**Kick-off memo: autonomous floor scrubber**

A regional purchasing body for schools, clinics and libraries will tender for small floor scrubbers that work alone at night. Cleaning staff are short, and wet floors cause falls. A caretaker walks the machine round once; it then repeats the route, washing and drying hard floors.

We plan 400 a year. Bids above €16,000 won't win, so works cost must stay under €7,500. We are a sheet-metal and assembly shop. Plastics are bought in, and all new tooling together may cost €120,000. Two fitters build each machine.

What the buyer needs:

- 700 m² an hour on open, level floor, for 2 hours on a charge at a mean draw of 900 W.
- 25 litres of clean water per fill, and room for the dirty water that comes back.
- No wet strip left behind, even in turns of 300 mm radius.
- It passes doors 850 mm clear, fits lift cars 1,400 mm deep, and stands no higher than 1,050 mm with its covers shut, so that staff see over it.
- At most 130 kg dry, for the vans' loading ramps.
- Full of water and led by hand, it climbs access ramps of 1 in 12 and holds there.
- Alone, it stops before stairs and on touching a person. The stop must not depend on software.
- Someone leaning on the handle with 400 N, straight down, neither bends it nor tips the machine. At the end of its turn the handle bears 40 N m.
- Protection to IP23, on wet floors with detergent.
- Brush and drying rubbers changed without tools. All water emptied into a floor drain by one person.
- Conformity with EN 60335-2-72 and IEC 63327.

Please bring a layout and a list of risks to the first review.

## Design

**What the brief means in numbers**

I expect about 100 kg dry. The groups may add up to 113 kg, so I size for 113 + 28 kg of water (brim-full) = 141 kg. A 1 in 12 ramp then pulls with 141 × 9.81 / 12 = 115 N. The hard limits are the lift car's 1,400 mm, the door's 850 mm and the tooling money.

**Design decisions**

1. **One disc brush, 400 mm across, under the nose.** At 0.6 m/s with 40 mm of overlap it covers 0.36 × 0.6 × 3,600 = 778 m²/h. Two small discs would need a second motor or a gear train, which the cost aim rules out. About 160 N presses the brush down. At a friction of 0.4 and a mean radius of 0.155 m it takes 10 N m; the 350 W, 250 rpm gearmotor is rated at 12.

2. **Two driven wheels amidships, two castors behind, nothing in front.** The wheels steer by their difference in speed, so there is no steering gear. A castor ahead of the brush would carry the nose, but its swivel circle is 172 mm across. That makes the machine 1,273 + 172 = 1,445 mm long, too long for the lift. The price is gentle braking. Brim-full, I estimate the centre of mass 63 mm behind the axle and 315 mm high, so it tips at 9.81 × 63 / 315 = 2.0 m/s². Brakes limited to 9 N m a wheel give 180 N / 141 kg = 1.3 m/s².

3. **Geared 150 W motors, 30:1, with spring brakes.** The ramp needs 115 N × 0.1 m = 11.5 N m, plus rolling drag. The pair gives 24 N m rated, and the brakes hold 18. Each wheel carries about 540 N, 35 mm outside the outer of two 6204 bearings whose centres are 20 mm apart. The outer one sees 540 × 55 / 20 = 1.5 kN, well within its static rating of 6.5 kN. The gearbox has only to turn the axle.

4. **Dirty tank on top of the clean tank.** With tanks end to end, 25 kg of water would move about 400 mm during a run and shift the centre of mass by 25 × 400 / 138 = 72 mm, more than the 63 mm in hand. One tank with a bladder saves room but adds a wearing part that is hard to clean. Stacked, the body stands about 920 mm high. The clean tank wraps round a well for battery, deck lift and brush motor.

5. **Lithium iron phosphate battery, 25.6 V, 80 Ah.** It holds 2,048 Wh, or 2.3 hours at 900 W, and weighs 17.5 kg. Lead at 35 Wh/kg would weigh 59 kg and break the mass limit. It lies low between the chassis rails.

6. **A squeegee that trails and swings 30° each way.** In a turn of 300 mm radius the brush washes from 242 to 642 mm from the turning centre. A fixed squeegee's inner end passes at 351 mm and leaves a 109 mm wet strip. Swung, that end reaches 165 mm and the outer one 757. The arm hangs on a pin abreast of the castors, and two springs centre it. An actuator lifts it by a wire rope, which goes slack when the blades are down.

7. **A deck on four parallel links.** They keep the brush level while a self-locking 500 N actuator raises it by 51 mm. Its pin can travel 71 mm in a slot, so the lowered deck floats over ramps and follows the worn brush. The drive plate also rocks by 3° on a spherical bearing.

8. **Vacuum sealed by soft parts.** The fan can draw 10 kPa. On the lid's 0.089 m² that is 890 N, so the lid floats on its hinges by 3 mm and squeezes a foam gasket. The dirty tank has 5 mm walls against the clean tank's 4. Rubber bellows, 50 mm long and fitted at 36, take up moulding tolerance and the roof's lift at both air ports. That lift, which I put at 5 mm, is to be measured at 10 kPa.

9. **Stops that work without software.** The stop button, two foam edges and six drop sensors open a relay circuit. That cuts off the drivers' torque enable and the brakes' coils, so that the springs apply the brakes. From 0.6 m/s the machine stops in 60 mm of delay + 0.6² / (2 × 1.3) = 198 mm. The front sensors look down 526 mm ahead of the wheels; four corner sensors look outside the track.

10. **A handle that senses rather than steers.** Its post turns 20° each way in an acetal bush on a 6 mm plate. With 400 N at the tip of a grip arm, the 22 × 1.5 tube sees 400 × 0.17 = 68 N m, or 147 MPa on 464 mm³, against a yield of 235. Three class 12.9 shoulder screws, 27 mm from the post's axis, end the turn. Their slots won't share 40 N m evenly, so each screw is sized to bear all 40 / 0.027 = 1,480 N. The disc pushes 9.7 mm above the hood, which makes 14.4 N m. The M8 thread's root, 26.5 mm³, sees 540 MPa against a yield of 1,080; an M6 would see 1,350 and bend.

11. **Wet and dry kept apart.** Computer and control board sit in a rear cabinet under a drip lip. The drivers on the rails are sealed units. Cables to the moving deck hang in wide loops. A conduit leads to the console.

**How it is made at 400 a year**

- *Tanks:* rotomoulded HDPE. Injection tools for parts this size would, I estimate, use up the tooling budget. The process asks for large radii and 2° of draft on the cores; openings are routed afterwards.
- *Lid and deck cover:* thermoformed polycarbonate and ABS, with drafted walls and trimmed edges.
- *Water trap and handle housing:* three small injection moulds.
- *Chassis, cabinet, console:* S235 sheet from 2 to 6 mm, lasered, bent, mostly welded, and powder coated. Clinch nuts give thread where the sheet is thin.
- *Squeegee frame:* stainless 304, since it lives in detergent.
- *Pins, axles, hubs:* turned. Pads and gasket: die-cut foam.
- *Bought:* motors, gearboxes, actuators, castors, wheels, battery, fan, sensors, hoses.

**Order of assembly**

1. Weld and coat the chassis; fit scanner, cameras, battery tray and castors.
2. Hang the brush deck on its links, then fit the drives and the squeegee arm.
3. Screw drivers, pump and contactors to the rails from outside; add battery and fan.
4. Lower the clean tank, then the cabinet; close it with the rear panel and add the console.
5. Set on the dirty tank, latch it, and push on the drain hose.
6. Slide the squeegee into its open slots, tighten two star knobs, and push on the water trap and the suction hose.

For service, the drained upper tank lifts off by two grips and opens the way to fuses, fan and drivers. The battery follows once fan bracket, inlet pipe and strap are off. The clean tank comes off only after the cabinet.

**Check against the brief**

- 700 m²/h: met on straight runs, 778; whether turns take less than the tenth in hand is to be timed.
- 2 hours at 900 W: met when new, 2.3; worn to 80% of its capacity, the battery gives 1.8. A larger one, or a replacement at 88%, has to be agreed with the buyer.
- 25 litres: met by estimate; it runs over at 28. The float shuts suction at about 25.7 litres of dirty water, so a floor that gives all 25 back ends the run early only if the tank's tolerance costs 4 mm of level; after a brim-full fill of 28 it still can. Set 10 mm lower, it would shut at about 24: the water's surface there is 0.17 m², and 10 mm of it hold 1.7 litres. Led down a 1 in 12 ramp with the dirty tank full, the water stands about 8 mm over the front of the manhole's rim, where only the lid's gasket holds it. So rim and float must sit higher; how far has to be worked out for 28 litres. Both to be tested.
- No wet strip: covered by geometry; drying to be tested.
- Door: met, 758 mm over the wall rollers. Lift: met, 1,273 mm, or 1,306 with the handle at full turn. Height: met, about 920 mm.
- 130 kg: met by estimate, 100 to 113; to be weighed.
- Ramp: met for drive and brakes, 11.5 N m against 24 and 18; the grip needed with the brush raised, 115 / 950 = 0.12, is to be tested wet. Downhill the stopping distance grows, so it works alone only on level floors.
- Stairs: distances met on paper, 526 mm of sight straight ahead against 198 to stop. At work the drive wheels carry 1,080 N, less about 340 that the pressed brush takes off them, plus 200 that braking brings: 940. So the stop takes a grip of 180 / 940 = 0.19 on the wet floor under the tyres; with less, the speed must come down. To be tested, at an angle too.
- Touch: **missed** in part. From 0.1 m/s it stops in 17 mm, where the front foam gives 30. But slowing down to 0.1 m/s near people relies on the scanner and on software, and the sides, the back and the squeegee's ends have no safety edge. Safety-rated sensors that see all round must open the relay circuit themselves if the machine nears anything faster than 0.1 m/s, and the bare places need edges in the same circuit. The edges must still pass the door, and at the squeegee's ends face forward, so that a wall meets the rollers and not the foam; the sensors will weigh on the works cost.
- Handle, 400 N: tube met; the thin console hood and the cabinet lips behind the console must be load-tested. Tipping **missed** with the castors turned forward: with empty tanks, 280 to 315 N on the turned handle, depending on the dry mass, lifts the drive wheels. Castors set further back would cure it, but would foul the squeegee's swinging arm. So the arm's pin must move back with them; how far has to be worked out for 400 N with a margin, and the squeegee's path in turns checked again.
- Handle, 40 N m: met by sum for the stop screws, even if one bears it all, 540 MPa against 1,080; the sheet under their shoulders is to be tested.
- IP23 and both standards: to be tested, IEC 63327 only once the touch protection is complete.
- Tool-free changes: met for the rubbers, by a toggle latch and thumb screws. A plunger releases the brush, but it slides out only under the hand-lifted skirt, with about 4 mm to spare: to be tested. Emptying: **missed** by a little. The dirty tank drains by its hose, and the clean one by its three-way cock, parked over the drain; a few tenths of a litre stay in the clean tank, behind the raised floor over the castors, ahead of the wheel arches and, on the left, between the two. Each of these low spots needs a drain plug that opens by hand, but their floors are flat for less than 20 mm across, too narrow for a welded socket. How far the tank's walls must give way there, and what that costs in litres, has to be worked out.
- €7,500 works cost and €120,000 tooling: not costed. The single brush, rotomoulded tanks, sheet-metal frame and bought drives serve them. A priced parts list and tool quotes must settle both before release, and so must the two fitters' hours, which aren't worked out yet.

I have yet to draw four changes into the model that follows: the all-round sensors with their edges, the castors and arm pin further back, the clean tank's drain plugs, and the dirty tank's higher rim and float. I won't release it until all of them are in.

design.py (build123d, millimetres) builds the pieces and their assembly, and ends with product, the parts list, where each made piece names the folder of its shop programs. Its other words: bodies: what moves as one, the first standing still; joins: how the copies of a body hold; joints: a tree, each at 0 in the pose drawn; stops: copies that meet at the end of a range; loops: pins that close a linkage; couples: gears, screws, belts and cables; rolls: how it runs on the floor; springs: their two ends; cables: drawn only; order: each copy with the way it comes from, and how far; show: about six seconds of the product at work; along: threaded on before the wire is fixed; slings: cloth or cord fast to two bodies; carries: the load of its use; yearly: how many are made in a year; spec: the ratings, loads, sizes and flows of such a product; drives: what moves each axis; tools: tool points with their payload; unit: two parts of one bought reducer or screw. Part 1 of 6:

FILE: design.py
"""Autonomous floor scrubber: x to the robot's right, y forward, z up; the origin lies on the floor under the drive axle."""
import functools
import math

from build123d import *


# ---------------------------------------------------------------- sketches and features that many pieces share
LOW = (Align.CENTER, Align.CENTER, Align.MIN)
HIGH = (Align.CENTER, Align.CENTER, Align.MAX)
CUT = Mode.SUBTRACT


def sin(degrees):
    return math.sin(math.radians(degrees))


def cos(degrees):
    return math.cos(math.radians(degrees))


def tan(degrees):
    return math.tan(math.radians(degrees))


def corner(before, here, after, radius):
    """Start, middle and end of the arc that rounds a corner."""
    a, b = (before - here).normalized(), (after - here).normalized()
    half = a.get_angle(b) / 2
    return here + a * (radius / tan(half)), here + (a + b).normalized() * (radius / sin(half) - radius), here + b * (radius / tan(half))


def rounded_path(corners, closed=False):
    """A wire through corners (u, v) or (u, v, radius)."""
    spots, runs = [Vector(c[0], c[1]) for c in corners], []
    for k, c in enumerate(corners):
        runs.append(corner(spots[k - 1], spots[k], spots[(k + 1) % len(spots)], c[2]) if len(c) > 2 and c[2] > 0 else (spots[k],))
    edges = []
    for k, run in enumerate(runs):
        if len(run) == 3:
            edges.append(Edge.make_three_point_arc(*run))
        following = runs[(k + 1) % len(runs)][0]
        if (closed or k + 1 < len(runs)) and (following - run[-1]).length > 1e-5:
            edges.append(Edge.make_line(run[-1], following))
    return Wire(edges)


def outline(corners):
    """A face inside corners (u, v) or (u, v, radius)."""
    area = sum(a[0] * b[1] - b[0] * a[1] for a, b in zip(corners, [*corners[1:], corners[0]]))
    return Face(rounded_path(corners if area > 0 else corners[::-1], closed=True))


def both_sides(corners):
    """The right half of a symmetric outline, completed by its mirror image."""
    return [*corners, *[(-c[0], *c[1:]) for c in corners[::-1] if c[0]]]


def shifted(corners, left):
    """An open line of corners moved sideways to its left, with the radii to match."""
    spots = [Vector(c[0], c[1]) for c in corners]
    normals = [Vector(0, 0, 1).cross(b - a).normalized() for a, b in zip(spots, spots[1:])]
    moved = []
    for c, p, a, b in zip(corners, spots, [normals[0], *normals], [*normals, normals[-1]]):
        q = p + (a + b) * (left / (1 + a.dot(b)))
        moved.append((q.X, q.Y, c[2] - math.copysign(1, a.cross(b).Z) * left) if len(c) > 2 else (q.X, q.Y))
    return moved


def strip(corners, thickness):
    """The section of a bent sheet that lies to the left of a line of corners. A corner without a radius gets the brake's: one thickness inside."""
    line = [corners[0]]
    for a, b, c in zip(corners, corners[1:], corners[2:]):
        turns_left = (b[0] - a[0]) * (c[1] - b[1]) - (b[1] - a[1]) * (c[0] - b[0]) > 0
        line.append(b if len(b) > 2 else (*b, thickness * (2 if turns_left else 1)))
    line.append(corners[-1])
    return outline(line + shifted(line, thickness)[::-1])


def across_x(x):
    """A sketch plane with y and z as its axes."""
    return Plane.YZ.offset(x)


def across_y(y):
    """A sketch plane with x and z as its axes, that extrudes toward the rear."""
    return Plane.XZ.offset(-y)


def level(z):
    return Plane.XY.offset(z)


def prism(plane, face, length, mode=Mode.ADD, both=False):
    """Extrudes a face from a plane, in the part that is being built."""
    return extrude(plane * face, length, dir=plane.z_dir, both=both, mode=mode)


def rod(plane, spots, d, length, mode=Mode.ADD):
    """Cylinders that stand on a plane."""
    add([Solid.make_cylinder(d / 2, abs(length), Plane(plane.from_local_coords((*s, min(length, 0))), z_dir=plane.z_dir)) for s in spots], mode=mode)


def holes(plane, spots, d, reach=8):
    """Holes through the wall that lies at a plane."""
    rod(plane.offset(-reach), spots, d, 2 * reach, CUT)


def block(xs, ys, zs, mode=Mode.ADD):
    add(Solid.make_box(*(abs(b - a) for a, b in (xs, ys, zs)), Plane((min(xs), min(ys), min(zs)))), mode=mode)


def pad(u, v, width, height, radius=0):
    """A rectangle about (u, v)."""
    return outline([(u + a * width / 2, v + b * height / 2, radius) for a, b in ((-1, -1), (1, -1), (1, 1), (-1, 1))])


def turned(profile, mode=Mode.ADD):
    """Revolves corners (radius, z) about z, in the part that is being built."""
    return revolve(Plane.XZ * outline(profile), Axis.Z, mode=mode)


def sharp_edges(solid):
    """The edges at which two faces meet with a kink."""
    faces = {}
    for face in solid.faces():
        for edge in face.edges():
            faces.setdefault(edge, []).append(face)
    return [edge for edge, two in faces.items() if len(two) == 2 and two[0].normal_at(edge @ 0.5).dot(two[1].normal_at(edge @ 0.5)) < 0.98]


def grid(us, vs):
    return [(u, v) for v in vs for u in us]


def pair(u):
    return (u, -u)


def circle_of(d, count, start=0):
    return [(d / 2 * cos(start + k * 360 / count), d / 2 * sin(start + k * 360 / count)) for k in range(count)]


def about(centre, spots):
    return [(centre[0] + u, centre[1] + v) for u, v in spots]


def facing(at, way, x=None):
    """The place of a piece whose z axis points along way."""
    return Location(Plane(at, x_dir=x, z_dir=way))


def places(plane, spots, w=0, flip=False):
    """Places on a plane, w above it; flip turns their z axes round."""
    return [Location(plane) * Location((u, v, w), (180 if flip else 0, 0, 0)) for u, v in spots]


def swivelled(at, axis, angle):
    return Location(at) * Location((0, 0, 0), axis, angle) * Location(-Vector(at))


def spot(place, x=0, y=0, z=0):
    return (place * Location((x, y, z))).position


def heading(place, x=0, y=0, z=1):
    return spot(place, x, y, z) - spot(place)


# ---------------------------------------------------------------- standard parts
PITCH = {3: 0.5, 4: 0.7, 5: 0.8, 6: 1, 8: 1.25}
CLEAR = {3: 3.4, 4: 4.5, 5: 5.5, 6: 6.6, 8: 9}
BUTTON_HEAD = {3: (5.7, 1.65, 2), 4: (7.6, 2.2, 2.5), 5: (9.5, 2.75, 3), 6: (10.5, 3.3, 4), 8: (14, 4.4, 5)}  # ISO 7380: across, high, key
CAP_HEAD = {3: (5.5, 2.5), 4: (7, 3), 6: (10, 5), 8: (13, 6)}  # ISO 4762: across, key
HEXAGON = {6: (10, 4), 8: (13, 5.3)}  # ISO 4017: across flats, head
CLINCH_HOLE = {3: 4.2, 4: 5.4, 5: 6.4, 6: 8.7}
CLINCH_BODY = {3: (6.3, 1.5), 4: (7.9, 2), 5: (8.7, 2), 6: (11, 4)}  # across, high
BLIND_INSERT, BLIND_THREAD = {5: 7}, 9  # its hole, and its thread's depth
WELD_INSERT, WELD_FLANGE = 9, 3  # a spin-weld insert's hole, and how far it stands out
E_CLIP = {5: (11, 0.7), 8: (16, 1), 12: (23, 1.3)}  # DIN 6799, by groove: across, thick


def hexagon(flats, z0, z1, mode=Mode.ADD):
    prism(level(z0), outline(circle_of(flats / cos(30), 6)), z1 - z0, mode)


def shank(d, length):
    turned([(0, 0), (0, -length), (d / 2 - 0.12 * d, -length), (d / 2, 0.12 * d - length), (d / 2, 0)])


@functools.cache
def make_button_screw(d, length):
    across, high, key = BUTTON_HEAD[d]
    with BuildPart() as part:
        with BuildSketch(Plane.XZ):
            with BuildLine():
                Polyline((0.2 * across, high), (0, high), (0, 0), (across / 2, 0), (across / 2, 0.15 * high))
                RadiusArc((across / 2, 0.15 * high), (0.2 * across, high), -0.62 * across)
            make_face()
        revolve(axis=Axis.Z)
        shank(d, length)
        hexagon(key, 0.35 * high, high, CUT)
    return part.part


@functools.cache
def make_cap_screw(d, length):
    across, key = CAP_HEAD[d]
    with BuildPart() as part:
        Cylinder(across / 2, d, align=LOW)
        shank(d, length)
        hexagon(key, 0.45 * d, d, CUT)
    return part.part


@functools.cache
def make_hex_bolt(d, length):
    with BuildPart() as part:
        hexagon(HEXAGON[d][0], 0, HEXAGON[d][1])
        shank(d, length)
    return part.part


@functools.cache
def make_shoulder_screw(d, length, thread, tail):
    """ISO 7379; the head bears on z = 0."""
    with BuildPart() as part:
        turned([(0, 0.7 * d), (0, -length - tail), (thread / 2, -length - tail), (thread / 2, -length), (d / 2 - 0.02, -length), (d / 2 - 0.02, 0), (0.8 * d, 0), (0.8 * d, 0.7 * d)])
        hexagon(d / 2, 0.3 * d, 0.7 * d, CUT)
    return part.part


@functools.cache
def make_lock_nut(d):
    """ISO 7040."""
    flats, steel, high = {6: (10, 5.2, 7), 8: (13, 6.8, 9.2)}[d]
    with BuildPart() as part:
        hexagon(flats, 0, steel)
        Cylinder(0.47 * flats, high, align=LOW)
        Hole(d / 2)
    return part.part


def make_dome_nut():
    """DIN 1587 M6."""
    with BuildPart() as part:
        hexagon(10, 0, 4.8)
        turned([(0, 0), (4.75, 0), (4.75, 12, 4.7), (0, 12)])
        Cylinder(3, 8, align=LOW, mode=CUT)
    return part.part


@functools.cache
def make_ring(bore, outside, high):
    """A washer, spacer, bearing ring or gasket that stands on z = 0."""
    with BuildPart() as part:
        turned([(bore / 2, 0), (outside / 2, 0), (outside / 2, high), (bore / 2, high)])
    return part.part


@functools.cache
def make_pin(d, length):
    with BuildPart() as part:
        Cylinder(d / 2, length, align=LOW)
        chamfer(part.edges().filter_by(GeomType.CIRCLE), 0.4)
    return part.part


@functools.cache
def make_stud(d, length):
    with BuildPart() as part:
        Cylinder(d / 2, length, align=HIGH)
    return part.part


@functools.cache
def make_insert(d, length):
    with BuildPart() as part:
        turned([(d / 2, 0), (d / 2, -length), (d / 2 + 0.5, -length), (d / 2 + 0.5, 0)])
    return part.part


@functools.cache
def make_blind_insert(d):
    """Knurled, and closed at its inner end, so that neither water nor air passes a screw."""
    r = BLIND_INSERT[d] / 2 + 0.04
    with BuildPart() as part:
        turned([(d / 2, 0), (d / 2, -BLIND_THREAD), (0, -BLIND_THREAD), (0, -BLIND_THREAD - 2), (r - 0.5, -BLIND_THREAD - 2), (r, -BLIND_THREAD), (r, 0)])
    return part.part


@functools.cache
def make_weld_insert(d):
    """A brass thread in a closed polyethylene boss, whose flange is spin-welded to a tank."""
    floor = WELD_FLANGE - BLIND_THREAD
    with BuildPart() as part:
        turned([(d / 2, WELD_FLANGE), (d / 2, floor), (0, floor), (0, floor - 2), (WELD_INSERT / 2 - 0.5, floor - 2), (WELD_INSERT / 2, floor), (WELD_INSERT / 2, 0), (7, 0), (7, WELD_FLANGE)])
    return part.part


@functools.cache
def make_clinch_nut(d):
    """Its body stands on z = 0."""
    neck, (across, high) = CLINCH_HOLE[d] / 2, CLINCH_BODY[d]
    with BuildPart() as part:
        turned([(d / 2, -0.9), (neck, -0.9), (neck, 0), (across / 2, 0), (across / 2, high), (d / 2, high)])
    return part.part


@functools.cache
def make_set_screw(d, length):
    """ISO 4026; its tip lies at z = -length."""
    with BuildPart() as part:
        shank(d, length)
        hexagon(d / 2, -0.39 * length, 0, CUT)
    return part.part


@functools.cache
def make_nut():
    """ISO 4032 M6."""
    with BuildPart() as part:
        hexagon(10, 0, 5.2)
        Hole(3)
    return part.part


@functools.cache
def make_e_clip(groove):
    across, thick = E_CLIP[groove]
    with BuildPart() as part:
        add(make_ring(groove, across, thick))
        prism(level(0), outline([(0, -0.42 * groove), (0.3 * groove, -0.42 * groove), (across, -0.9 * groove), (across, 0.9 * groove), (0.3 * groove, 0.42 * groove), (0, 0.42 * groove)]), thick, CUT)
    return part.part


@functools.cache
def make_clevis_pin(d, grip):
    """Headed and grooved for an E-clip; the head bears on z = 0."""
    groove, r = {6: 5, 10: 8}[d], d / 2 - 0.03
    end = -grip - E_CLIP[groove][1] - 0.05
    with BuildPart() as part:
        turned([(0, 2), (0, end - 2), (r - 0.5, end - 2), (r, end - 1.5), (r, end), (groove / 2, end), (groove / 2, -grip), (r, -grip), (r, 0), (d / 2 + 2, 0), (d / 2 + 2, 2)])
    return part.part


@functools.cache
def make_panel_nut(d):
    with BuildPart() as part:
        hexagon(d + 4, 0, 3)
        Hole(d / 2)
    return part.part


@functools.cache
def make_grommet(hole, bore, wall):
    """It sits in a wall between z = 0 and z = wall."""
    with BuildPart() as part:
        r = hole / 2
        turned([(bore / 2, -2), (r + 1, -2), (r + 1, 0), (r, 0), (r, wall), (r + 3, wall), (r + 3, wall + 2), (bore / 2, wall + 2)])
    return part.part


def make_cable_bush():
    """A rubber sleeve, squeezed in its hole; its flange lies on z = 0."""
    with BuildPart() as part:
        r = CABLE_HOLE / 2
        turned([(r - 1.2, -PLATE), (r + 0.2, -PLATE), (r + 0.2, 0), (r + 1.5, 0), (r + 1.5, 1.2), (r - 1.2, 1.2)])
    return part.part


@functools.cache
def make_pipe_clip(d, stand):
    """A sprung plastic clip on z = 0, for a hose along y."""
    with BuildPart() as part:
        block(pair(0.6 * d), pair(10), (0, 5))
        block(pair(0.3 * d), pair(9), (5, stand - d / 4))
        rod(across_y(9), [(0, stand)], d + 7, 18)
        rod(across_y(11), [(0, stand)], d, 22, CUT)
        block(pair(0.4 * d), pair(11), (stand, stand + d), CUT)
        rod(level(5), [(0, 0)], 9, stand, CUT)
        rod(level(0), [(0, 0)], CLEAR[4], 5, CUT)
    return part.part


@functools.cache
def make_spring(outer, wire, length):
    """An extension spring, drawn as a tube between its hooks."""
    with BuildPart() as part:
        Cylinder(outer / 2, length, align=LOW)
        Hole(outer / 2 - wire)
    return part.part

# ---------------------------------------------------------------- the white body: two rotomoulded tanks
CLEAN_WALL, RECOVERY_WALL = 4, 5  # the recovery tank bears the fan's 10 kPa when the hose is blocked
TANK_EDGE, CLEAN_CORNER, RECOVERY_CORNER = 8, 9, 7
REAR = -413  # the rear faces of both tanks
SEAM_Z, SEAM_TURN = 503, 118
FLOOR_Z = 132  # top of the chassis floor, on which the clean tank stands
NOSE_Z = 222  # underside of the nose
WHEEL_D, ARCH_D = 200, 240
AXLE_Z = WHEEL_D / 2
LEAN, LEAN_Z = 29, 700  # above this height the rear rim leans forward
RECESS_HALF, RECESS_Y, RECESS_CORNER, SILL_Z = 197, -312, 5, 243
CORE_DRAFT = 2  # the tanks shrink onto the mould's cores
BAY_HALF, BAY_REAR, BAY_FRONT, BAY_OPEN, BAY_ROOF, BAY_CORNER = 162, -341, 376, 184, 525, 18  # well for battery, lift and brush motor, at the seam's height
BAY_NOSE = [(BAY_HALF, 100, 40), (178, 135, 50), (176, 200, 200), (162, 285, 200), (135, BAY_FRONT, 34)]  # it follows the nose, which keeps the water aft
BAY_BULGE = 27  # a floor for the outlet
FLUTE_YS, FLUTE_DEPTH = (-262, -48, 50), 10  # ribs that keep the water from bulging the well's walls
POCKET_HALF, POCKET_Z, POCKET_FRONT, POCKET_CORNER = 142, 655, -14, 12  # room for the fan under the recovery tank
ROOF_RIB_Y, ROOF_RIB = -170, (28, 18)  # between the two air ports, so that the vacuum lifts the pocket's roof by no more than 5
# y, half width, tuck at the foot, height of the crease, the shoulder's upper edge (x, z), crown
BODY_ROWS = [(-420, 221, 11, 824, 160, 878, 922), (-320, 224, 13, 806, 162, 876, 922), (-220, 228, 16, 754, 168, 850, 910), (-120, 230, 19, 704, 170, 810, 880),
             (-20, 231, 20, 656, 170, 766, 840), (80, 230, 21, 610, 169, 720, 788), (180, 225, 23, 568, 163, 668, 728), (280, 212, 24, 536, 150, 612, 664),
             (380, 186, 28, 514, 122, 564, 602), (480, 124, 32, 494, 76, 526, 546)]
BODY_FOOT, BODY_WAIST = 100, 470
LID_SLOPE = 24
LID_SEAT = Plane((0, -35, 763), x_dir=(1, 0, 0), z_dir=(0, sin(LID_SLOPE), cos(LID_SLOPE)))
LID_STEP, LID_FRONT = -180, 292  # ends of the seat, along it
NOSE_SLOPE = 30
NOSE_TOP = Plane((0, 330, 596), x_dir=(1, 0, 0), z_dir=(0, sin(NOSE_SLOPE), cos(NOSE_SLOPE)))
ARCH_FACE = Plane((0, -347, 719), x_dir=(1, 0, 0), z_dir=(0, -cos(LEAN), sin(LEAN)))  # back wall of the arch
ARCH = [(RECESS_HALF, 66, 25), (175, 94, 25), (170, 124, 40), (0, 198, 300)]  # in that wall; it steps out beside the lock lever
GRIP_Y, GRIP_LENGTH, GRIP_X, GRIP_TOP, GRIP_LEAN = -90, 140, 215, 536, 35
NOTCH = [(-213, FLOOR_Z, 12), (-223, 147, 8), (-301, 147, 8), (-311, FLOOR_Z, 12)]  # over the castors
# Under the lid the seat turns down into a moulded throat, with the manhole in its floor. This collar carries the gasket's front run across the tank
THROAT, THROAT_DEEP, THROAT_DRAFT, THROAT_CORNER = (0, -6, 284, 288, 44), 40, 8, 8
MANHOLE = (*THROAT[:2], 250, 254, 28)
FILLER_AT, FILLER_D = (0, 70), 72  # low on the nose: the tank takes its 25 litres, and runs over at 28
OUTLET_AT, OUTLET_D = (172, -156), 20
GAUGE_AT, GAUGE_RISE, GAUGE_D = (-340, 170), 30, 14  # on the left flank: the squeegee's trap and cuff sweep along the rear face
GAUGE_TOP = (-372, 474)  # on the left flank, where the level tube goes back into the tank
FAN_Y, STANDPIPE_D = -100, 50
INLET_X, INLET_Y, INLET_Z, HOSE_BORE = -68, -240, 465, 38
DRAIN_AT, DRAIN_D, DRAIN_TURN = (-187, -205), 25, 45  # in the floor of the left channel, which is 70 wide; the hose comes off with the tank
# Two notches across the clean tank's left wall: above for the drain's elbow, and below for the upper deck shaft to slide out
DRAIN_NOTCH = [(-288, SEAM_Z, 14), (-272, 460, 14), (-178, 460, 14), (-150, SEAM_Z, 14)]
SHAFT_NOTCH = [(264, NOSE_Z, 12), (251, 247, 10), (219, 247, 10), (206, NOSE_Z, 12)]
ARCH_SCREWS = [*grid(pair(152), [72]), *grid(pair(84), [146])]
LID_HINGE_X, LID_HINGE_V = 80, 188
LID_HINGE_SCREWS = [(x + u, LID_HINGE_V + 24) for x in pair(LID_HINGE_X) for u in pair(14)]


def on(plane, u, v, w=0):
    return plane.from_local_coords((u, v, w))


def side_view(plane, v):
    p = on(plane, 0, v)
    return p.Y, p.Z


def blend(poles, t):
    """The point at t (0 to 1) of the even cubic B-spline that these poles guide, from the first to the last."""
    p = [poles[0] * 2 - poles[1], *poles, poles[-1] * 2 - poles[-2]]
    k = min(max(int(t * (len(poles) - 1)), 0), len(poles) - 2)
    f = t * (len(poles) - 1) - k
    return (p[k] * (1 - f) ** 3 + p[k + 1] * (3 * f ** 3 - 6 * f * f + 4) + p[k + 2] * (-3 * f ** 3 + 3 * f * f + 3 * f + 1) + p[k + 3] * f ** 3) / 6


def body_poles(y, half, tuck, crease, edge_x, edge_z, crown):
    """One section of the body, from the right foot over the crown to the left foot."""
    flank = lambda z: Vector(half - tuck * (max(BODY_WAIST - z, 0) / (BODY_WAIST - FLOOR_Z)) ** 2, y, z)
    knee, edge = flank(crease), Vector(edge_x, y, edge_z)
    right = [flank(BODY_FOOT + (crease - 24 - BODY_FOOT) * f) for f in (0, 0.25, 0.5, 0.72, 0.89, 1)] + [knee, knee + (edge - knee) * 0.3, knee + (edge - knee) * 0.68, edge]
    right += [Vector(edge_x * f, y, crown - (crown - edge_z) * f * f) for f in (0.75, 0.4)]
    return [*right, Vector(0, y, crown), *(Vector(-p.X, y, p.Z) for p in right[::-1])]


def skin(net, inset, steps, spots):
    """A smooth solid guided by rows of poles, each row at one y; or what lies so far inside it."""
    wires, lines = [], list(zip(*net))
    for i in range(steps + 1):
        row, ahead = ([blend(line, i / steps + d) for line in lines] for d in (0, 1e-4))
        points = []
        for k in range(spots + 1):
            p = blend(row, k / spots)
            out = (blend(ahead, k / spots) - p).normalized().cross((blend(row, k / spots + 1e-4) - p).normalized()).normalized()
            points.append(p - Vector(out.X, 0, out.Z) * (inset / (1 - out.Y ** 2)))
        wires.append(Wire([Edge.make_spline(points, parameters=list(range(spots + 1))), Edge.make_line(points[-1], points[0])]))
    return Solid.make_loft(wires)


@functools.cache
def body_skin(inset):
    """The flowing outside that both tanks share."""
    return skin([body_poles(*row) for row in BODY_ROWS], inset, 18, 72)


def left_flank(at, along):
    """The plane that touches the body's left flank at y and z, with its x axis along a way."""
    point, normal = min(body_skin(0).find_intersection_points(Axis((0, *at), (1, 0, 0))), key=lambda hit: hit[0].X)
    return Plane(point, x_dir=normal.cross(Vector(along)).cross(normal), z_dir=normal)


def gauge_seats():
    """Where the level tube's elbows sit: the lower one opens rearward and up, the upper one downward."""
    return left_flank(GAUGE_AT, (0, cos(GAUGE_RISE), -sin(GAUGE_RISE))), left_flank(GAUGE_TOP, (0, 0, 1))


def sliced_body(right, left, inset):
    """The skin inside the side views of its two halves, with rounded edges."""
    with BuildPart() as part:
        add(body_skin(inset))
        with BuildPart(mode=Mode.INTERSECT):
            for side, width in ((right, 300), (left, -300)):
                prism(Plane.YZ, Face(side.outer_wire().offset_2d(-inset)) if inset else side, width)
        fillet(part.faces().filter_by(GeomType.BSPLINE).edges(), TANK_EDGE - inset)
    return part.part


def bay_plan(z, inset):
    """The well's outline at a height."""
    flutes = [[(BAY_HALF, y - 26, 22), (BAY_HALF + FLUTE_DEPTH, y, 24), (BAY_HALF, y + 26, 22)] for y in FLUTE_YS]
    bulge = [(BAY_HALF - BAY_BULGE * (abs(y) < 30), OUTLET_AT[1] + y, 36) for y in (-62, -22, 22, 62)]
    wall = lambda *middle: [(0, BAY_REAR), (BAY_HALF, BAY_REAR, BAY_CORNER), *flutes[0], *middle, *flutes[1], *flutes[2], *BAY_NOSE]
    plan = shifted([*wall(*bulge), *((-x, *rest) for x, *rest in wall()[::-1])], (z - SEAM_Z) * tan(CORE_DRAFT) - inset)
    return level(z) * rounded_path(plan[1:-1], closed=True)


def bay_form(inset):
    """The well as a solid: open above, but for its roof in the nose."""
    roof, front, top = BAY_ROOF + inset, BAY_OPEN + inset, 700
    with BuildPart() as part:
        add(Solid.make_loft([bay_plan(z, inset) for z in (BODY_FOOT, top)], ruled=True))
        prism(Plane.YZ, outline([(front, roof, 20 - inset), (500, roof), (500, 800), (front - (800 - roof) * tan(CORE_DRAFT), 800)]), 200, CUT, both=True)
        fillet([e for e in sharp_edges(part.part) if BODY_FOOT + 1 < e.center().Z < top - 1], BAY_CORNER + inset)
    return part.part


def clean_tank_side(upper_notch=(), lower_notch=()):
    """The clean tank seen from one side."""
    with BuildSketch() as side:
        add(outline([(REAR, SEAM_Z, 10), *upper_notch, (SEAM_TURN, SEAM_Z, 120), (*side_view(NOSE_TOP, -108), 12), (*side_view(NOSE_TOP, 138), 30), (424, NOSE_Z, 20), *lower_notch,
                     (172, NOSE_Z, 14), (158, 162, 12), (0, 162), (0, FLOOR_Z), *NOTCH, (REAR + 30, FLOOR_Z, 16), (REAR, SILL_Z - 45, 60)]))
        with Locations((0, AXLE_Z)):
            Circle(ARCH_D / 2, mode=CUT)
        fillet([v for v in side.vertices() if abs(math.hypot(v.X, v.Y - AXLE_Z) - ARCH_D / 2) < 0.01], 12)
    return side.sketch.face()


@functools.cache
def clean_tank_form(inset):
    """The clean tank as a solid: its outside, or with the wall as inset, its room."""
    with BuildPart() as part:
        add(sliced_body(clean_tank_side(), clean_tank_side(DRAIN_NOTCH, SHAFT_NOTCH), inset))
        with BuildPart(mode=CUT) as recess:
            block(pair(RECESS_HALF + inset), (REAR - 50, RECESS_Y + inset), (SILL_Z - inset, 600))
            fillet(recess.edges(), RECESS_CORNER + inset)
        add(bay_form(inset), mode=CUT)
        fillet(sharp_edges(part.part), CLEAN_CORNER - inset)
    return part.part


def arch_outline(foot, grow):
    """The arch, in its back wall."""
    wire = outline(both_sides([(RECESS_HALF, foot), *ARCH])).outer_wire()
    return Face(wire.offset_2d(grow, Kind.INTERSECTION) if grow else wire)


def throat_form(inset):
    """The hollow inside the manhole's collar, as a solid."""
    (u, v, width, length, radius), deep = THROAT, THROAT_DEEP + inset
    grow = inset / cos(THROAT_DRAFT) - deep * tan(THROAT_DRAFT)
    with BuildPart() as part:
        extrude(level(-deep) * pad(u, v, width + 2 * grow, length + 2 * grow, radius + grow), deep + 10, taper=-THROAT_DRAFT)
        fillet(part.faces().sort_by(Axis.Z)[0].edges(), THROAT_CORNER + inset)
    return Location(LID_SEAT) * part.part


@functools.cache
def recovery_tank_form(inset):
    """The recovery tank as a solid: its outside, or with the wall as inset, its room."""
    step = side_view(LID_SEAT, LID_STEP)
    side = outline([(REAR, SEAM_Z, 10), (SEAM_TURN, SEAM_Z, 120), (*side_view(LID_SEAT, LID_FRONT), 12), (*step, 8), (step[0] - 40, 950, 6), (REAR + (950 - LEAN_Z) * tan(LEAN), 950, 6), (REAR, LEAN_Z, 40)])
    wall = ARCH_FACE.offset(-inset)
    knee = (RECESS_Y + inset - wall.origin.Y) / sin(LEAN)
    with BuildPart() as part:
        add(sliced_body(side, side, inset))
        with BuildPart(mode=CUT) as recess:
            prism(ARCH_FACE, arch_outline(-500, inset), 400, both=True)
            prism(Plane.YZ, outline([(REAR - 100, 450), (RECESS_Y + inset, 450), (*side_view(wall, knee), 12 - inset), side_view(wall, 400), (REAR - 100, 1100)]), 300, Mode.INTERSECT, both=True)
            fillet([e for e in recess.edges() if e.bounding_box().min.Y > RECESS_Y - 1 and abs(e.center().X) > 150 or on_plane(e, wall) and e.center().Z > 830], RECESS_CORNER + inset)
        with BuildPart(mode=CUT) as pocket:
            rib = [(ROOF_RIB_Y - ROOF_RIB[0], POCKET_Z, 8), (ROOF_RIB_Y, POCKET_Z + ROOF_RIB[1], 14), (ROOF_RIB_Y + ROOF_RIB[0], POCKET_Z, 8)]
            roof = shifted([(REAR - 50, POCKET_Z), *rib, (POCKET_FRONT, POCKET_Z, 16), (POCKET_FRONT, 400)], inset)
            prism(Plane.YZ, outline([*roof, (REAR - 50, 400)]), 200, both=True)
            prism(across_y(100), outline(both_sides([(POCKET_HALF + inset + (POCKET_Z - z) * tan(CORE_DRAFT), z) for z in (300, 700)])), 600, Mode.INTERSECT)
            fillet([e for e in pocket.edges() if abs(e.center().X) > 1 and e.center().Z > 401 and e.center().Y > REAR - 49], POCKET_CORNER + inset)
        with BuildPart(mode=CUT) as grips:
            rear, front, top = GRIP_Y - GRIP_LENGTH / 2 - inset / cos(GRIP_LEAN), GRIP_Y + GRIP_LENGTH / 2 + inset, GRIP_TOP + inset
            for x in (GRIP_X - inset, inset - GRIP_X - 80):
                prism(across_x(x), outline([(rear - 80 * tan(GRIP_LEAN), SEAM_Z - 80), (front, SEAM_Z - 80), (front, top), (rear + (top - SEAM_Z) * tan(GRIP_LEAN), top)]), 80)
            fillet(grips.edges(), 14 + inset)
        add(throat_form(inset), mode=CUT)
        fillet(sharp_edges(part.part), RECOVERY_CORNER - inset)
    return part.part


def on_plane(edge, plane):
    return all(abs(plane.to_local_coords(edge @ t).Z) < 0.01 for t in (0, 0.5, 1))


def make_clean_tank():
    with BuildPart() as part:
        add(clean_tank_form(0))
        add(clean_tank_form(CLEAN_WALL), mode=CUT)
        holes(NOSE_TOP, [FILLER_AT], FILLER_D)
        holes(level(FLOOR_Z), [OUTLET_AT], OUTLET_D)
        for seat in gauge_seats():
            holes(seat, [(0, 0)], GAUGE_D)
    return part.part


def make_recovery_tank():
    with BuildPart() as part:
        add(recovery_tank_form(0))
        add(recovery_tank_form(RECOVERY_WALL), mode=CUT)
        prism(LID_SEAT.offset(-THROAT_DEEP), pad(*MANHOLE), 8, CUT, both=True)
        holes(level(POCKET_Z), [(0, FAN_Y), (INLET_X, INLET_Y)], STANDPIPE_D)
        holes(level(SEAM_Z), [DRAIN_AT], DRAIN_D)
        holes(ARCH_FACE, ARCH_SCREWS, BLIND_INSERT[5])
        holes(LID_SEAT, LID_HINGE_SCREWS, WELD_INSERT)
    return part.part


# ---------------------------------------------------------------- lid, latches and fittings of the tanks
LID_WALL, LID_BRIM, LID_GASKET = 2.5, 2.7, 9  # the dome thins more than the brim
# The lid lies on its gasket by its own weight. Slots in the hinges let it sink evenly as the fan's vacuum squeezes the foam
LID_GAP, LID_FLOAT = LID_GASKET, 3
LID_HINGE_W = LID_GAP + LID_BRIM
LID_DOME, LID_FLANGE = (0, -10, 306, 300, 48), (0, 5, 328, 350, 40)
LID_HIGH, LID_APEX, LID_CROWN, LID_SWEEP, LID_DRAFT, LID_EDGE = 70, -64, 360, 950, 10, 9
GASKET_OUTSIDE, GASKET_INSIDE = (*THROAT[:2], 326, 326, 48), (*THROAT[:2], 300, 302, 42)
LID_OPEN, LID_FOOT = 100, 5
LID_SCREWS = [(x + u, LID_HINGE_V - 22) for x in pair(LID_HINGE_X) for u in pair(14)]
LATCH_X, LATCH_SCREW_Z, LATCH_SET = 184, (474, 492), 3  # slots set a latch so far up or down to its tank
LATCH_PIVOT, LATCH_OPEN, LATCH_SIDES, LATCH_Z = (REAR - 12, 514), 25, (176, 217), (464, 556)
KEEPER_X, KEEPER_Z, KEEPER_DEPTH, KEEPER_BEVEL = (204, 213), (521, 551), 14, 6  # as wide as the flat of the rim
LATCH_TAB, LATCH_HEEL = 6, 6.5  # the tab's underside below the pivot, and the base's edge behind it, which stops the tab
LATCH_SEAT = LATCH_PIVOT[1] - (LATCH_TAB + LATCH_HEEL * sin(LATCH_OPEN)) / cos(LATCH_OPEN)
PORT_D = 13  # push-in ports for 8 mm tube


def lid_dome(inset):
    """The lid's crown over its drafted wall, in the axes of its seat."""
    u, v, width, length, radius = LID_DOME
    with BuildPart() as part:
        extrude(level(-10) * pad(u, v, width + 6 - 2 * inset / cos(LID_DRAFT), length + 6 - 2 * inset / cos(LID_DRAFT), radius - inset / cos(LID_DRAFT)), 100, taper=LID_DRAFT)
        with BuildSketch(across_y(LID_APEX)) as crown:
            with Locations((0, LID_HIGH - LID_CROWN)):
                Circle(LID_CROWN - inset)
            with Locations((0, 0)):
                Rectangle(400, 200, mode=Mode.INTERSECT)
        sweep_axis = Axis((0, LID_APEX, LID_HIGH - LID_SWEEP), (1, 0, 0))
        revolve(crown.sketch.face().rotate(sweep_axis, -25), sweep_axis, 50, mode=Mode.INTERSECT)
        fillet(part.faces().sort_by(lambda f: f.center().Z)[-1].edges(), LID_EDGE - inset)
    return part.part


def lid_form(inset):
    """The dome on an untrimmed flange."""
    top = LID_GAP if inset else LID_GAP + LID_BRIM
    with BuildPart() as part:
        add(lid_dome(inset))
        prism(level(top), pad(*LID_DOME[:2], 420, 420), -22)
        fillet(part.faces().filter_by(Plane.XY).sort_by(Axis.Z)[-1].inner_wires()[0].edges(), LID_FOOT - LID_WALL + inset)
    return part.part


def make_lid():
    with BuildPart() as part:
        add(lid_form(0))
        add(lid_form(LID_WALL), mode=CUT)
        prism(level(LID_GAP), pad(*LID_FLANGE), 2 * LID_HIGH, Mode.INTERSECT)
        holes(level(LID_GAP), LID_SCREWS, CLEAR[4])
    return part.part


def make_lid_gasket():
    with BuildPart() as part:
        prism(level(0), pad(*GASKET_OUTSIDE), LID_GASKET)
        prism(level(0), pad(*GASKET_INSIDE), LID_GASKET, CUT)
    return part.part


def make_hinge_base():
    """The fixed leaf of a stop hinge; its pin lies along x."""
    foot = WELD_FLANGE - LID_HINGE_W
    with BuildPart() as part:
        block(pair(22), (9, 32), (foot, foot + 3))
        block(pair(8), (9, 14), (foot, 2))
        prism(across_x(-9), outline([(0, 0), (20 * sin(LID_OPEN), 20 * cos(LID_OPEN)), (20, 10), (0, 10)]), 18, CUT)
        for x in (-22, 10.2):
            prism(across_x(x), outline([(-5, foot), (11, foot), (11, 5, 5), (-5, 5, 5)]), 11.8)
        rod(across_x(-22), [(0, 0)], 4, 44)
        holes(level(foot), grid(pair(14), [24]), CLEAR[4])
    return part.part


def make_hinge_leaf():
    with BuildPart() as part:
        block(pair(22), (-30, -7), (0, 4))
        block(pair(22), (-30, -14), (4, 6))
        block(pair(10), (-8, 0), (0, 4))
        prism(across_x(-10), pad(0, LID_FLOAT / 2, 10, 10 + LID_FLOAT, 5), 20)
        block(pair(8), (-3, 0), (0, 14))
        prism(across_x(-10), pad(0, LID_FLOAT / 2, 4.1, 4.1 + LID_FLOAT, 2.05), 20, CUT)
        holes(level(0), grid(pair(14), [-22]), 4)
    return part.part


FILLER_THREAD = [(FILLER_D / 2 + out, z) for out, z in ((2, 6), (3.5, 7.5), (3.5, 8.5), (2, 10))]  # drawn as one turn


def make_filler_neck():
    """Spin-welded into the nose"""
    with BuildPart() as part:
        r = FILLER_D / 2
        turned([(r - 4, -8), (r, -8), (r, 0), (r + 10, 0), (r + 10, 3), (r + 2, 3), *FILLER_THREAD, (r + 2, 13), (r - 4, 13)])
    return part.part


def make_filler_cap():
    with BuildPart() as part:
        turned([(0, 13), (FILLER_D / 2 + 2, 13), *FILLER_THREAD[::-1], (FILLER_D / 2 + 2, 3.5), (52, 3.5), (50, 17, 4), (0, 17)])
        rod(level(3), circle_of(110, 12), 12, 15, CUT)
    return part.part


def make_latch_body(side):
    """The base of a rocker latch on the rear panel. Its outer cheek covers the lever's side."""
    (inner, outer), (low, high), face = LATCH_SIDES, LATCH_Z, REAR - 0.5
    with BuildPart() as part:
        block((inner, outer), (face, LATCH_PIVOT[0] - LATCH_HEEL), (low, LATCH_SEAT))
        block((inner, 200), (REAR - 4, REAR - 30), (low, LATCH_SEAT - 3), CUT)
        block((inner, 194), (REAR, face), (low, LATCH_SEAT))
        prism(across_x(inner - 4), outline([(REAR - 20, low, 4), (face, low), (face, 521), (REAR - 20, 521, 7)]), 4)
        prism(across_x(outer), outline([(REAR - 24, low, 6), (face, low), (face, high, 4), (REAR - 24, high, 9)]), 4)
        rod(across_x(inner), [LATCH_PIVOT], 4, outer - inner)
        rod(across_x(outer + 4), [LATCH_PIVOT], 8, 1.5)
        for z in LATCH_SCREW_Z:
            prism(across_y(REAR), pad(LATCH_X, z, CLEAR[4], CLEAR[4] + 2 * LATCH_SET, CLEAR[4] / 2), 5, CUT)
        if side < 0:
            mirror(about=Plane.YZ, mode=Mode.REPLACE)
    return part.part


def make_latch_lever(side):
    """A spring in its hub holds its hood over the keeper, whose pull passes through the pivot. A thumb on the tab frees the tank."""
    (y, z), (inner, outer), hood, wall = LATCH_PIVOT, LATCH_SIDES, KEEPER_Z[1] + 0.3, REAR - KEEPER_DEPTH - 0.5
    with BuildPart() as part:
        prism(across_x(inner + 0.5), outline([(y + 8, LATCH_SEAT), (y + 6, LATCH_SEAT), (y + 4, z - LATCH_TAB), (y - 12, z - LATCH_TAB), (y - 12, LATCH_Z[1], 9), (REAR - 3.5, LATCH_Z[1], 4), (REAR - 3.5, hood),
                                              (wall, hood), (wall, z + 6), (y + 6, z + 6, 6), (y + 8, z - 6)]), outer - inner - 1)
        prism(across_x(inner + 0.5), pad(y - 20, z - LATCH_TAB + 2, 20, 4), 34)
        for x in (inner + 0.5, inner + 31.5):  # ribs beside the thumb
            prism(across_x(x), outline([(y - 10, z - LATCH_TAB), (y - 30, z - LATCH_TAB), (y - 30, z + 4, 3), (y - 10, z + 4)]), 3)
        rod(across_x(inner), [LATCH_PIVOT], 4.2, outer - inner, CUT)
        if side < 0:
            mirror(about=Plane.YZ, mode=Mode.REPLACE)
    return part.part


def keeper_section():
    return [(0, 0), (0, KEEPER_Z[1] - KEEPER_Z[0]), (-KEEPER_DEPTH, KEEPER_Z[1] - KEEPER_Z[0]), (-KEEPER_DEPTH, KEEPER_BEVEL), (KEEPER_BEVEL - KEEPER_DEPTH, 0)]


def make_keeper():
    """A block of the tank's own plastic under the latch's hood. It is hot-plate welded on the middle of its rim, so that no hole passes the wall"""
    with BuildPart() as part:
        prism(across_x(0), outline(keeper_section()), KEEPER_X[1] - KEEPER_X[0])
    return part.part


# The outlet's three-way cock lies behind the strainer's bowl. Its lever points aft to run, is shut half way, and points down to drain the tank by the spout
OUTLET_STUB, COCK_Z, COCK_D, COCK_BORE, COCK_RANGE = (18, 15), -28, 20, 8, 90
BOWL_Y, BOWL_PORT = 35, (-26, -36)


def make_outlet_socket():
    """Spin-welded into the clean tank's floor, and flush inside"""
    stub, length = OUTLET_STUB
    with BuildPart() as part:
        turned([(6, CLEAN_WALL), (6, -length), (stub / 2 - 0.6, -length), (stub / 2, 1 - length), (stub / 2, -3), (16, -3), (16, 0), (OUTLET_D / 2, 0), (OUTLET_D / 2, CLEAN_WALL)])
    return part.part


def make_strainer():
    """The cock's body and the bowl filter ahead of it, whose push-in port points along -x"""
    stub, length = OUTLET_STUB
    with BuildPart() as part:
        rod(level(-5), [(0, 0)], stub + 6, COCK_Z + 5)
        rod(across_x(-13), [(0, COCK_Z)], COCK_D + 8, 26)
        rod(level(COCK_Z), [(0, 0)], 14, -18)
        rod(across_y(BOWL_Y), [(0, COCK_Z)], 14, BOWL_Y)
        rod(level(-8), [(0, BOWL_Y)], 32, -40)
        rod(across_x(0), [(BOWL_Y, BOWL_PORT[1])], PORT_D, BOWL_PORT[0])
        block((13, 17), (-12.5, -10.5), (COCK_Z + 4, COCK_Z + 6))  # the lever's stops
        block((13, 17), (4, 6), (COCK_Z - 12.5, COCK_Z - 10.5))
        rod(level(-5), [(0, 0)], stub - 0.08, 5 - length, CUT)
        rod(level(0), [(0, 0)], COCK_BORE, -50, CUT)
        rod(across_y(BOWL_Y), [(0, COCK_Z)], COCK_BORE, BOWL_Y, CUT)
        rod(level(-12), [(0, BOWL_Y)], 25, -32, CUT)
        rod(across_x(0), [(BOWL_Y, BOWL_PORT[1])], 6, BOWL_PORT[0], CUT)
        rod(across_x(-11), [(0, COCK_Z)], COCK_D + 0.06, 24, CUT)
        rod(across_x(-11), [(0, COCK_Z)], COCK_D + 2.2, 2.1, CUT)
    return part.part


def make_cock_lever():
    """The cock's plug, with its T-shaped way"""
    with BuildPart() as part:
        rod(across_x(-10.95), [(0, COCK_Z)], COCK_D, 29)
        rod(across_x(-10.95), [(0, COCK_Z)], COCK_D + 2, 2)
        prism(across_x(13.5), pad(-15, COCK_Z, 30, 8, 2), 4)
        rod(across_y(COCK_D), [(0, COCK_Z)], COCK_BORE, 2 * COCK_D, CUT)
        rod(level(COCK_Z), [(0, 0)], COCK_BORE - 0.5, COCK_D, CUT)
    return part.part


def make_gauge_elbow():
    with BuildPart() as part:
        turned([(0, -6), (GAUGE_D / 2, -6), (GAUGE_D / 2, 0), (11, 0), (11, 28, 5), (0, 28)])
        rod(across_x(0), [(0, 18)], 16, -22)
        rod(level(-6), [(0, 0)], 9, 28, CUT)
        rod(across_x(0), [(0, 18)], 9, -22, CUT)
    return part.part


DRAIN_OUT, DRAIN_BARB, DRAIN_BEND = 23, 52, 18  # the barb's depth under the floor, its reach, and the elbow's radius


def pipe(path, d, mode=Mode.ADD):
    """Sweeps a circle along a path, in the part that is being built."""
    sweep(Plane(path @ 0, z_dir=path % 0) * Face(Wire.make_circle(d / 2)), path=path, mode=mode)


def make_drain_socket():
    """A swept spin-weld elbow that ends flush with the tank's floor. Its hose barb points along -x"""
    path = Plane.XZ * rounded_path([(0, RECOVERY_WALL), (0, -DRAIN_OUT, DRAIN_BEND), (-DRAIN_BARB, -DRAIN_OUT)])
    with BuildPart() as part:
        pipe(path, DRAIN_D)
        rod(level(0), [(0, 0)], DRAIN_D + 11, -3)
        pipe(path, DRAIN_D - 4, CUT)
    return part.part


def make_tube_tie():
    with BuildPart() as part:
        add(make_ring(12, 14, 5))
        block((6.5, 11), pair(3), (0, 5))
    return part.part


def make_hose_clip():
    with BuildPart() as part:
        add(make_ring(29.4, 31, 9))
        block(pair(7), (15.2, 23), (0, 9))
    return part.part


# The ball lies in an open cage, 60 below its seat and out of the draught, until the water lifts it. It shuts the fan's way at a level of 696,
# with 25.7 litres in the tank and 9 below the front rim of the manhole's collar
STANDPIPE_LENGTH, RISER_LENGTH = 80, 45
FLOAT_REACH, FLOAT_D, FLOAT_SEAT_D, FLOAT_SEAT_Z, FLOAT_DROP = 124, 46, 36, -14, 60
FLOAT_BALL_AT = (FLOAT_REACH, 0, FLOAT_SEAT_Z - FLOAT_DROP - FLOAT_D / 2)
FLOAT_RISE = FLOAT_DROP + FLOAT_D / 2 - math.sqrt(FLOAT_D ** 2 - FLOAT_SEAT_D ** 2) / 2
FLOAT_SCREW = Plane((-STANDPIPE_D / 2 - 10, 0, -7), z_dir=(-1, 0, 0))
# An elbow on the riser turns the dirty water into a basket under the manhole, whose closed end breaks the jet 90 short of the float
ELBOW_R, ELBOW_SOCKET, PUSH_GRIP, BASKET = 30, 14, 0.08, (60, 120)


def make_standpipe(length):
    with BuildPart() as part:
        Cylinder(STANDPIPE_D / 2, length, align=LOW)
        Hole(STANDPIPE_D / 2 - 2)
    return part.part


def make_float_cage():
    """A hood on the standpipe's top, with the ball's seat and four bars beside it"""
    seat, floor = (FLOAT_REACH, 0), FLOAT_BALL_AT[2] - FLOAT_D / 2
    with BuildPart() as part:
        prism(level(FLOAT_SEAT_Z), pad(FLOAT_REACH / 2, 0, FLOAT_REACH + 62, 62, 30), 40)
        prism(level(3), pad(FLOAT_REACH / 2, 0, FLOAT_REACH + 56, 56, 27), 20, CUT)
        block((34, FLOAT_REACH - 22), pair(28), (FLOAT_SEAT_Z + 3, 3), CUT)
        rod(FLOAT_SCREW, [(0, 0)], 12, -8)
        rod(FLOAT_SCREW, [(0, 0)], 5, -14, CUT)
        rod(level(FLOAT_SEAT_Z), [(0, 0)], STANDPIPE_D + 0.4, -FLOAT_SEAT_Z, CUT)
        rod(level(FLOAT_SEAT_Z), [seat, (0, 0)], FLOAT_SEAT_D, 18, CUT)
        rod(level(floor), about(seat, circle_of(FLOAT_D + 6, 4, 45)), 4, FLOAT_SEAT_Z - floor)
        rod(level(floor), [seat], FLOAT_D + 11, -3)
    return part.part


def slits(d, count, width, z0, z1):
    """Upright slits round a wall of that diameter, in the part that is being built."""
    add([Solid.make_box(4, width, z1 - z0, Plane((d / 2 - 3, -width / 2, z0))).rotate(Axis.Z, k * 360 / count) for k in range(count)], mode=CUT)


def make_float_screen():
    """A sleeve of 0.5 mesh over the cage, which keeps lint and foam from the fan, and pulls off to be rinsed. The mesh is drawn as slits"""
    bore, high = FLOAT_D + 11 - PUSH_GRIP, FLOAT_DROP + FLOAT_D + 3
    with BuildPart() as part:
        add(make_ring(bore, bore + 2, high))
        slits(bore + 2, 40, 1, 8, high - 6)
    return part.part


def make_riser_elbow():
    """A bend, fused onto the riser through the manhole; its socket's shoulder lies on z = 0, and its spigot points along y."""
    path = Plane.YZ * rounded_path([(0, 0), (0, ELBOW_R, ELBOW_R), (ELBOW_R + ELBOW_SOCKET, ELBOW_R)])
    with BuildPart() as part:
        pipe(path, STANDPIPE_D)
        rod(level(0), [(0, 0)], STANDPIPE_D + 5, -ELBOW_SOCKET)
        pipe(path, STANDPIPE_D - 4, CUT)
        rod(level(0), [(0, 0)], STANDPIPE_D - PUSH_GRIP, -ELBOW_SOCKET, CUT)
    return part.part


def make_debris_basket():
    """It holds back all that is over 3 across; its mouth lies on z = 0."""
    (d, length), mouth = BASKET, (STANDPIPE_D - PUSH_GRIP) / 2
    with BuildPart() as part:
        turned([(mouth + 0.6, 0), (d / 2, 0), (d / 2, length, 4), (0, length), (0, length - 2), (d / 2 - 2, length - 2, 2), (d / 2 - 2, ELBOW_SOCKET), (mouth, ELBOW_SOCKET), (mouth, 1)])
        slits(d, 24, 3, ELBOW_SOCKET + 6, length - 10)
    return part.part


def make_float_ball():
    with BuildPart() as part:
        Sphere(FLOAT_D / 2)
    return part.part


# ---------------------------------------------------------------- the chassis, a weldment that the tanks hide
HEAVY, PLATE, MEDIUM, SHEET, THIN = 6, 5, 4, 3, 2  # the steel thicknesses
UNDER_Z = FLOOR_Z - HEAVY
FLOOR_HALF, FLOOR_REAR, MOTOR_GAP, FLANGE_Z = 198, -366, 46, 88
CHEEK_X, CHEEK_HALF, HOUSING_D, HOUSING_PCD = 165, 78, 56, 70
RAIL_X, RAIL_TOP, RAIL_HUMP, ARM_END = 96, 420, 470, 385  # the rails' inner faces
RAIL_OUT = RAIL_X + SHEET
RAIL_PLAY = 1  # for coat and weld: what fits between the rails lies against the right one, and its left flange springs by this
BETWEEN_RAILS = (RAIL_PLAY - RAIL_X, RAIL_X)
BULKHEAD_Y, CABINET_HALF, CABINET_TOP, LIP_X = -343, 194, 715, 149
RAIL_FLANGE, CABINET_SCREWS = (250, 562), grid(pair(113), (270, 410, 548))
CASTOR_X, CASTOR_Y, CASTOR_TRAIL, CASTOR_D = 155, -252, 36, 100
CASTOR_HOLES = grid(pair(35), pair(27))
SWING_Y = -225  # abreast of the castors, so that the swung arm stays 5 outside their swivel circles
HANGER_SCREWS = grid(pair(72), (-252, -213))
WATER_WAY, WATER_HOLE, CABLE_HOLE = (120, OUTLET_AT[1] + BOWL_Y), 26, 8
EXHAUST_WAY, EXHAUST_HOLE, EXHAUST_D = (-134, -152), 50, 44
LINK_Y, LINK_Z, LINK_RISE = 70, 175, 85  # the lower link's pivot, and the upper one above it
CROSS_Z, DECK_ACTUATOR_TOP = 407, (132, 385)
LUG_REACH, EYE_HALF, PIN_D = 22, 10.5, 6
LEVER_Y, LEVER_Z = BULKHEAD_Y + LUG_REACH, 412
LIFT_ACTUATOR_TOP = (BULKHEAD_Y - THIN - LUG_REACH, 550)
GUARD_TILT, GUARD_PCD = 18, 132

GUARD_SCREWS = [(-GUARD_PCD / 2 * sin(GUARD_TILT + a), GUARD_PCD / 2 * cos(GUARD_TILT + a)) for a in pair(30)]
TRAY_Z, BATTERY_Y, BATTERY_SIZE = 148, -130, (180, 330, 215)
TRAY_SCREWS, STRAP_SCREWS, FAN_BRACKET_SCREWS = [(-250, 172), (-10, 192)], grid([BATTERY_Y], [393]), grid((FAN_Y - 65, FAN_Y + 65), [RAIL_HUMP - 14])
TRACTION_DRIVER_AT, BRUSH_DRIVER_AT, FAN_DRIVER_AT = (-60, 270), (90, 325), (-235, 330)
CONTACTORS, PUMP_AT, VALVE_AT, FLOW_SENSOR_AT, CHOPPER_AT = grid((-217, -295), [335]), (60, 365), (150, 300), (38, 235), (-70, 425)
FLOW_SENSOR_HOLES = grid([-12], pair(22))
DRIVER_HOLES, CONTACTOR_HOLES, PUMP_HOLES, VALVE_HOLES = grid(pair(55), pair(30)), grid(pair(31), [0]), grid(pair(25), pair(27))[::3], grid(pair(22), [12])
BOARD_AT, BOARD_OUTLINE, BOARD_HOLES = (74, 622), (0, 15, 130, 130), [*grid((-60, 0, 60), pair(45)), *grid(pair(60), [75])]
PLUGS = {"supply": (-49, -38), "lift": (-29, -38), "bus": (-13, -38), "water": (13, -38), "deck": (30, -38), "brakes": (47, -36), "stop": (59, 12), "safety": (14, 38), "sensors": (29, 40),
         "computer": (-56, 16), "contactor": (-28, 4), "console": (36, 71), "controls": (-20, 73), "flow": (-45, 73)}
COMPUTER_AT, COMPUTER_HOLES = (-76, 640), grid(pair(50), pair(55))
PANEL_SCREWS, CONSOLE_SCREWS = grid(pair(184), (432, 566, 660, 700)), grid(pair(159), (546, 686))
INLET_SCREWS = [(INLET_X, INLET_Z + v) for v in pair(31)]
HARNESS_HOLES, HARNESS_D = [(72, 470), (-60, 530)], 40
NOSE_FRONT, BAND_Z = 456, (206, 276)
BAND = [(207, 252), (199, 340, 200), (166, NOSE_FRONT, 60)]
LIDAR_AT, LIDAR_HOLES, LIDAR_FLANGE = (0, 422), grid(pair(36), [0]), 4  # scanner and cameras are screwed on from outside
CAMERA_Z, CAMERA_HOLES, CAMERA_PLUG_X, CAMERA_WAY = (300, 450), grid(pair(42), [0]), -14, (-45, 448)
CAMERA_SCREWS, CAMERA_DEEP = [spot for z in CAMERA_Z for spot in about((0, z), CAMERA_HOLES)], 24
NOSE_EDGE_AT, NOSE_EDGE_WAY = (45, 246), (45, 440)  # where the safety edge's cable passes the bumper and the nose frame
# The scanner slows the robot to 0.1 m/s near anything that it sees. An edge trips in 3, the brakes bite 0.1 s or 10 later at the worst, and stop it in 4: 17 of the 30 that the foam gives
EDGE_DEPTH = 60


def make_rear_floor():
    with BuildPart() as part:
        prism(across_x(-FLOOR_HALF), strip([(-MOTOR_GAP, FLANGE_Z), (-MOTOR_GAP, FLOOR_Z), (FLOOR_REAR, FLOOR_Z)], HEAVY), 2 * FLOOR_HALF)
        prism(level(0), outline(both_sides([(FLOOR_HALF, FLOOR_REAR, 20), (FLOOR_HALF, -128, 10), (CHEEK_X, -112, 10), (CHEEK_X, 0)])), 200, Mode.INTERSECT)
        floor = level(FLOOR_Z)
        prism(floor, pad(0, -318, 150, 64, 15), -HEAVY, CUT)
        holes(floor, [spot for x in pair(CASTOR_X) for spot in about((x, CASTOR_Y), CASTOR_HOLES)] + HANGER_SCREWS, 6)
        holes(floor, [(0, SWING_Y)], 10.3)
        holes(floor, [OUTLET_AT], 42)
        prism(floor, pad(0, -130, 150, 110, 25), -HEAVY, CUT)
        holes(floor, [WATER_WAY], WATER_HOLE)
        holes(floor, [EXHAUST_WAY], EXHAUST_HOLE)
    return part.part


def make_front_floor():
    with BuildPart() as part:
        prism(across_x(-CHEEK_X), strip([(CHEEK_HALF + 6, FLOOR_Z), (MOTOR_GAP, FLOOR_Z), (MOTOR_GAP, FLANGE_Z)], HEAVY), 2 * CHEEK_X)
    return part.part


def make_cheek():
    """The plate that carries a drive; its origin lies on the axle."""
    with BuildPart() as part:
        prism(across_x(0), outline(both_sides([(52, -46, 12), (CHEEK_HALF, 10, 20), (CHEEK_HALF, 50, 20), (30, 80, 30)])), PLATE)
        holes(across_x(0), [(0, 0)], HOUSING_D + 0.3)
        holes(across_x(0), circle_of(HOUSING_PCD, 4, 45), CLEAR[6])
        holes(across_x(0), GUARD_SCREWS, 5)
    return part.part


def rail_units(side):
    """The screw places of what a rail carries on its outer face."""
    units = [(FAN_DRIVER_AT, DRIVER_HOLES), (PUMP_AT, PUMP_HOLES), (VALVE_AT, VALVE_HOLES), (FLOW_SENSOR_AT, FLOW_SENSOR_HOLES), (CHOPPER_AT, CONTACTOR_HOLES)]
    if side < 0:
        units = [(BRUSH_DRIVER_AT, DRIVER_HOLES), *((at, CONTACTOR_HOLES) for at in CONTACTORS)]
    return [spot for at, spots in [(TRACTION_DRIVER_AT, DRIVER_HOLES), *units] for spot in about(at, spots)]


def make_rail(side):
    face, rear = across_x(RAIL_X if side > 0 else -RAIL_OUT), BULKHEAD_Y + 2 * SHEET
    with BuildPart() as part:
        prism(face, outline([(rear, FLOOR_Z), (-MOTOR_GAP, FLOOR_Z), (-30, 146, 10), (30, 146, 10), (MOTOR_GAP, FLOOR_Z), (CHEEK_HALF + 6, FLOOR_Z), (100, 164, 10), (180, 164, 20), (215, 186, 20),
                             (ARM_END, 186), (ARM_END, NOSE_Z), (ARM_END - 3, NOSE_Z + 6), (ARM_END - 3, NOSE_Z + 28, 4), (ARM_END - 36, NOSE_Z),  # the horn locates the tank
                             (215, NOSE_Z, 20), (175, RAIL_TOP, 20),
                             (FAN_Y + 85, RAIL_TOP, 8), (FAN_Y + 80, RAIL_HUMP, 8), (FAN_Y - 80, RAIL_HUMP, 8), (FAN_Y - 85, RAIL_TOP, 8), (-280, RAIL_TOP, 30), (-312, RAIL_FLANGE[1], 8), (rear, RAIL_FLANGE[1])]), SHEET)
        flange = [(side * RAIL_X, rear + 10), (side * RAIL_X, BULKHEAD_Y), (side * (RAIL_X + 28), BULKHEAD_Y)]
        prism(level(RAIL_FLANGE[0]), strip(flange[::side], SHEET), RAIL_FLANGE[1] - RAIL_FLANGE[0])
        holes(across_y(BULKHEAD_Y), CABINET_SCREWS, CLINCH_HOLE[6])
        prism(face, pad(-230, 232, 160, 74, 15), SHEET, CUT)
        prism(face, pad(140, 222, 60, 60, 15), SHEET, CUT)
        holes(face, grid([LINK_Y], (LINK_Z, LINK_Z + LINK_RISE)), 10.3)
        holes(face, TRAY_SCREWS + STRAP_SCREWS + FAN_BRACKET_SCREWS, CLEAR[5])
        holes(face, rail_units(side), CLINCH_HOLE[4])
    return part.part


def make_cross_plate():
    with BuildPart() as part:
        block(pair(RAIL_X), (DECK_ACTUATOR_TOP[0] - 28, DECK_ACTUATOR_TOP[0] + 28), (CROSS_Z, CROSS_Z + PLATE))
    return part.part


@functools.cache
def make_lug(reach=LUG_REACH, slot=0):
    """It stands on z = 0, across x."""
    with BuildPart() as part:
        prism(across_x(-SHEET / 2), outline([(-11, 0), (11, 0), (11, reach + 11, 11), (-11, reach + 11, 11)]), SHEET)
        if slot:
            prism(across_x(0), pad(0, reach - slot / 2, PIN_D + 0.2, PIN_D + 0.2 + slot, PIN_D / 2 + 0.1), SHEET, CUT, both=True)
        else:
            holes(across_x(0), [(0, reach)], PIN_D + 0.2)
    return part.part
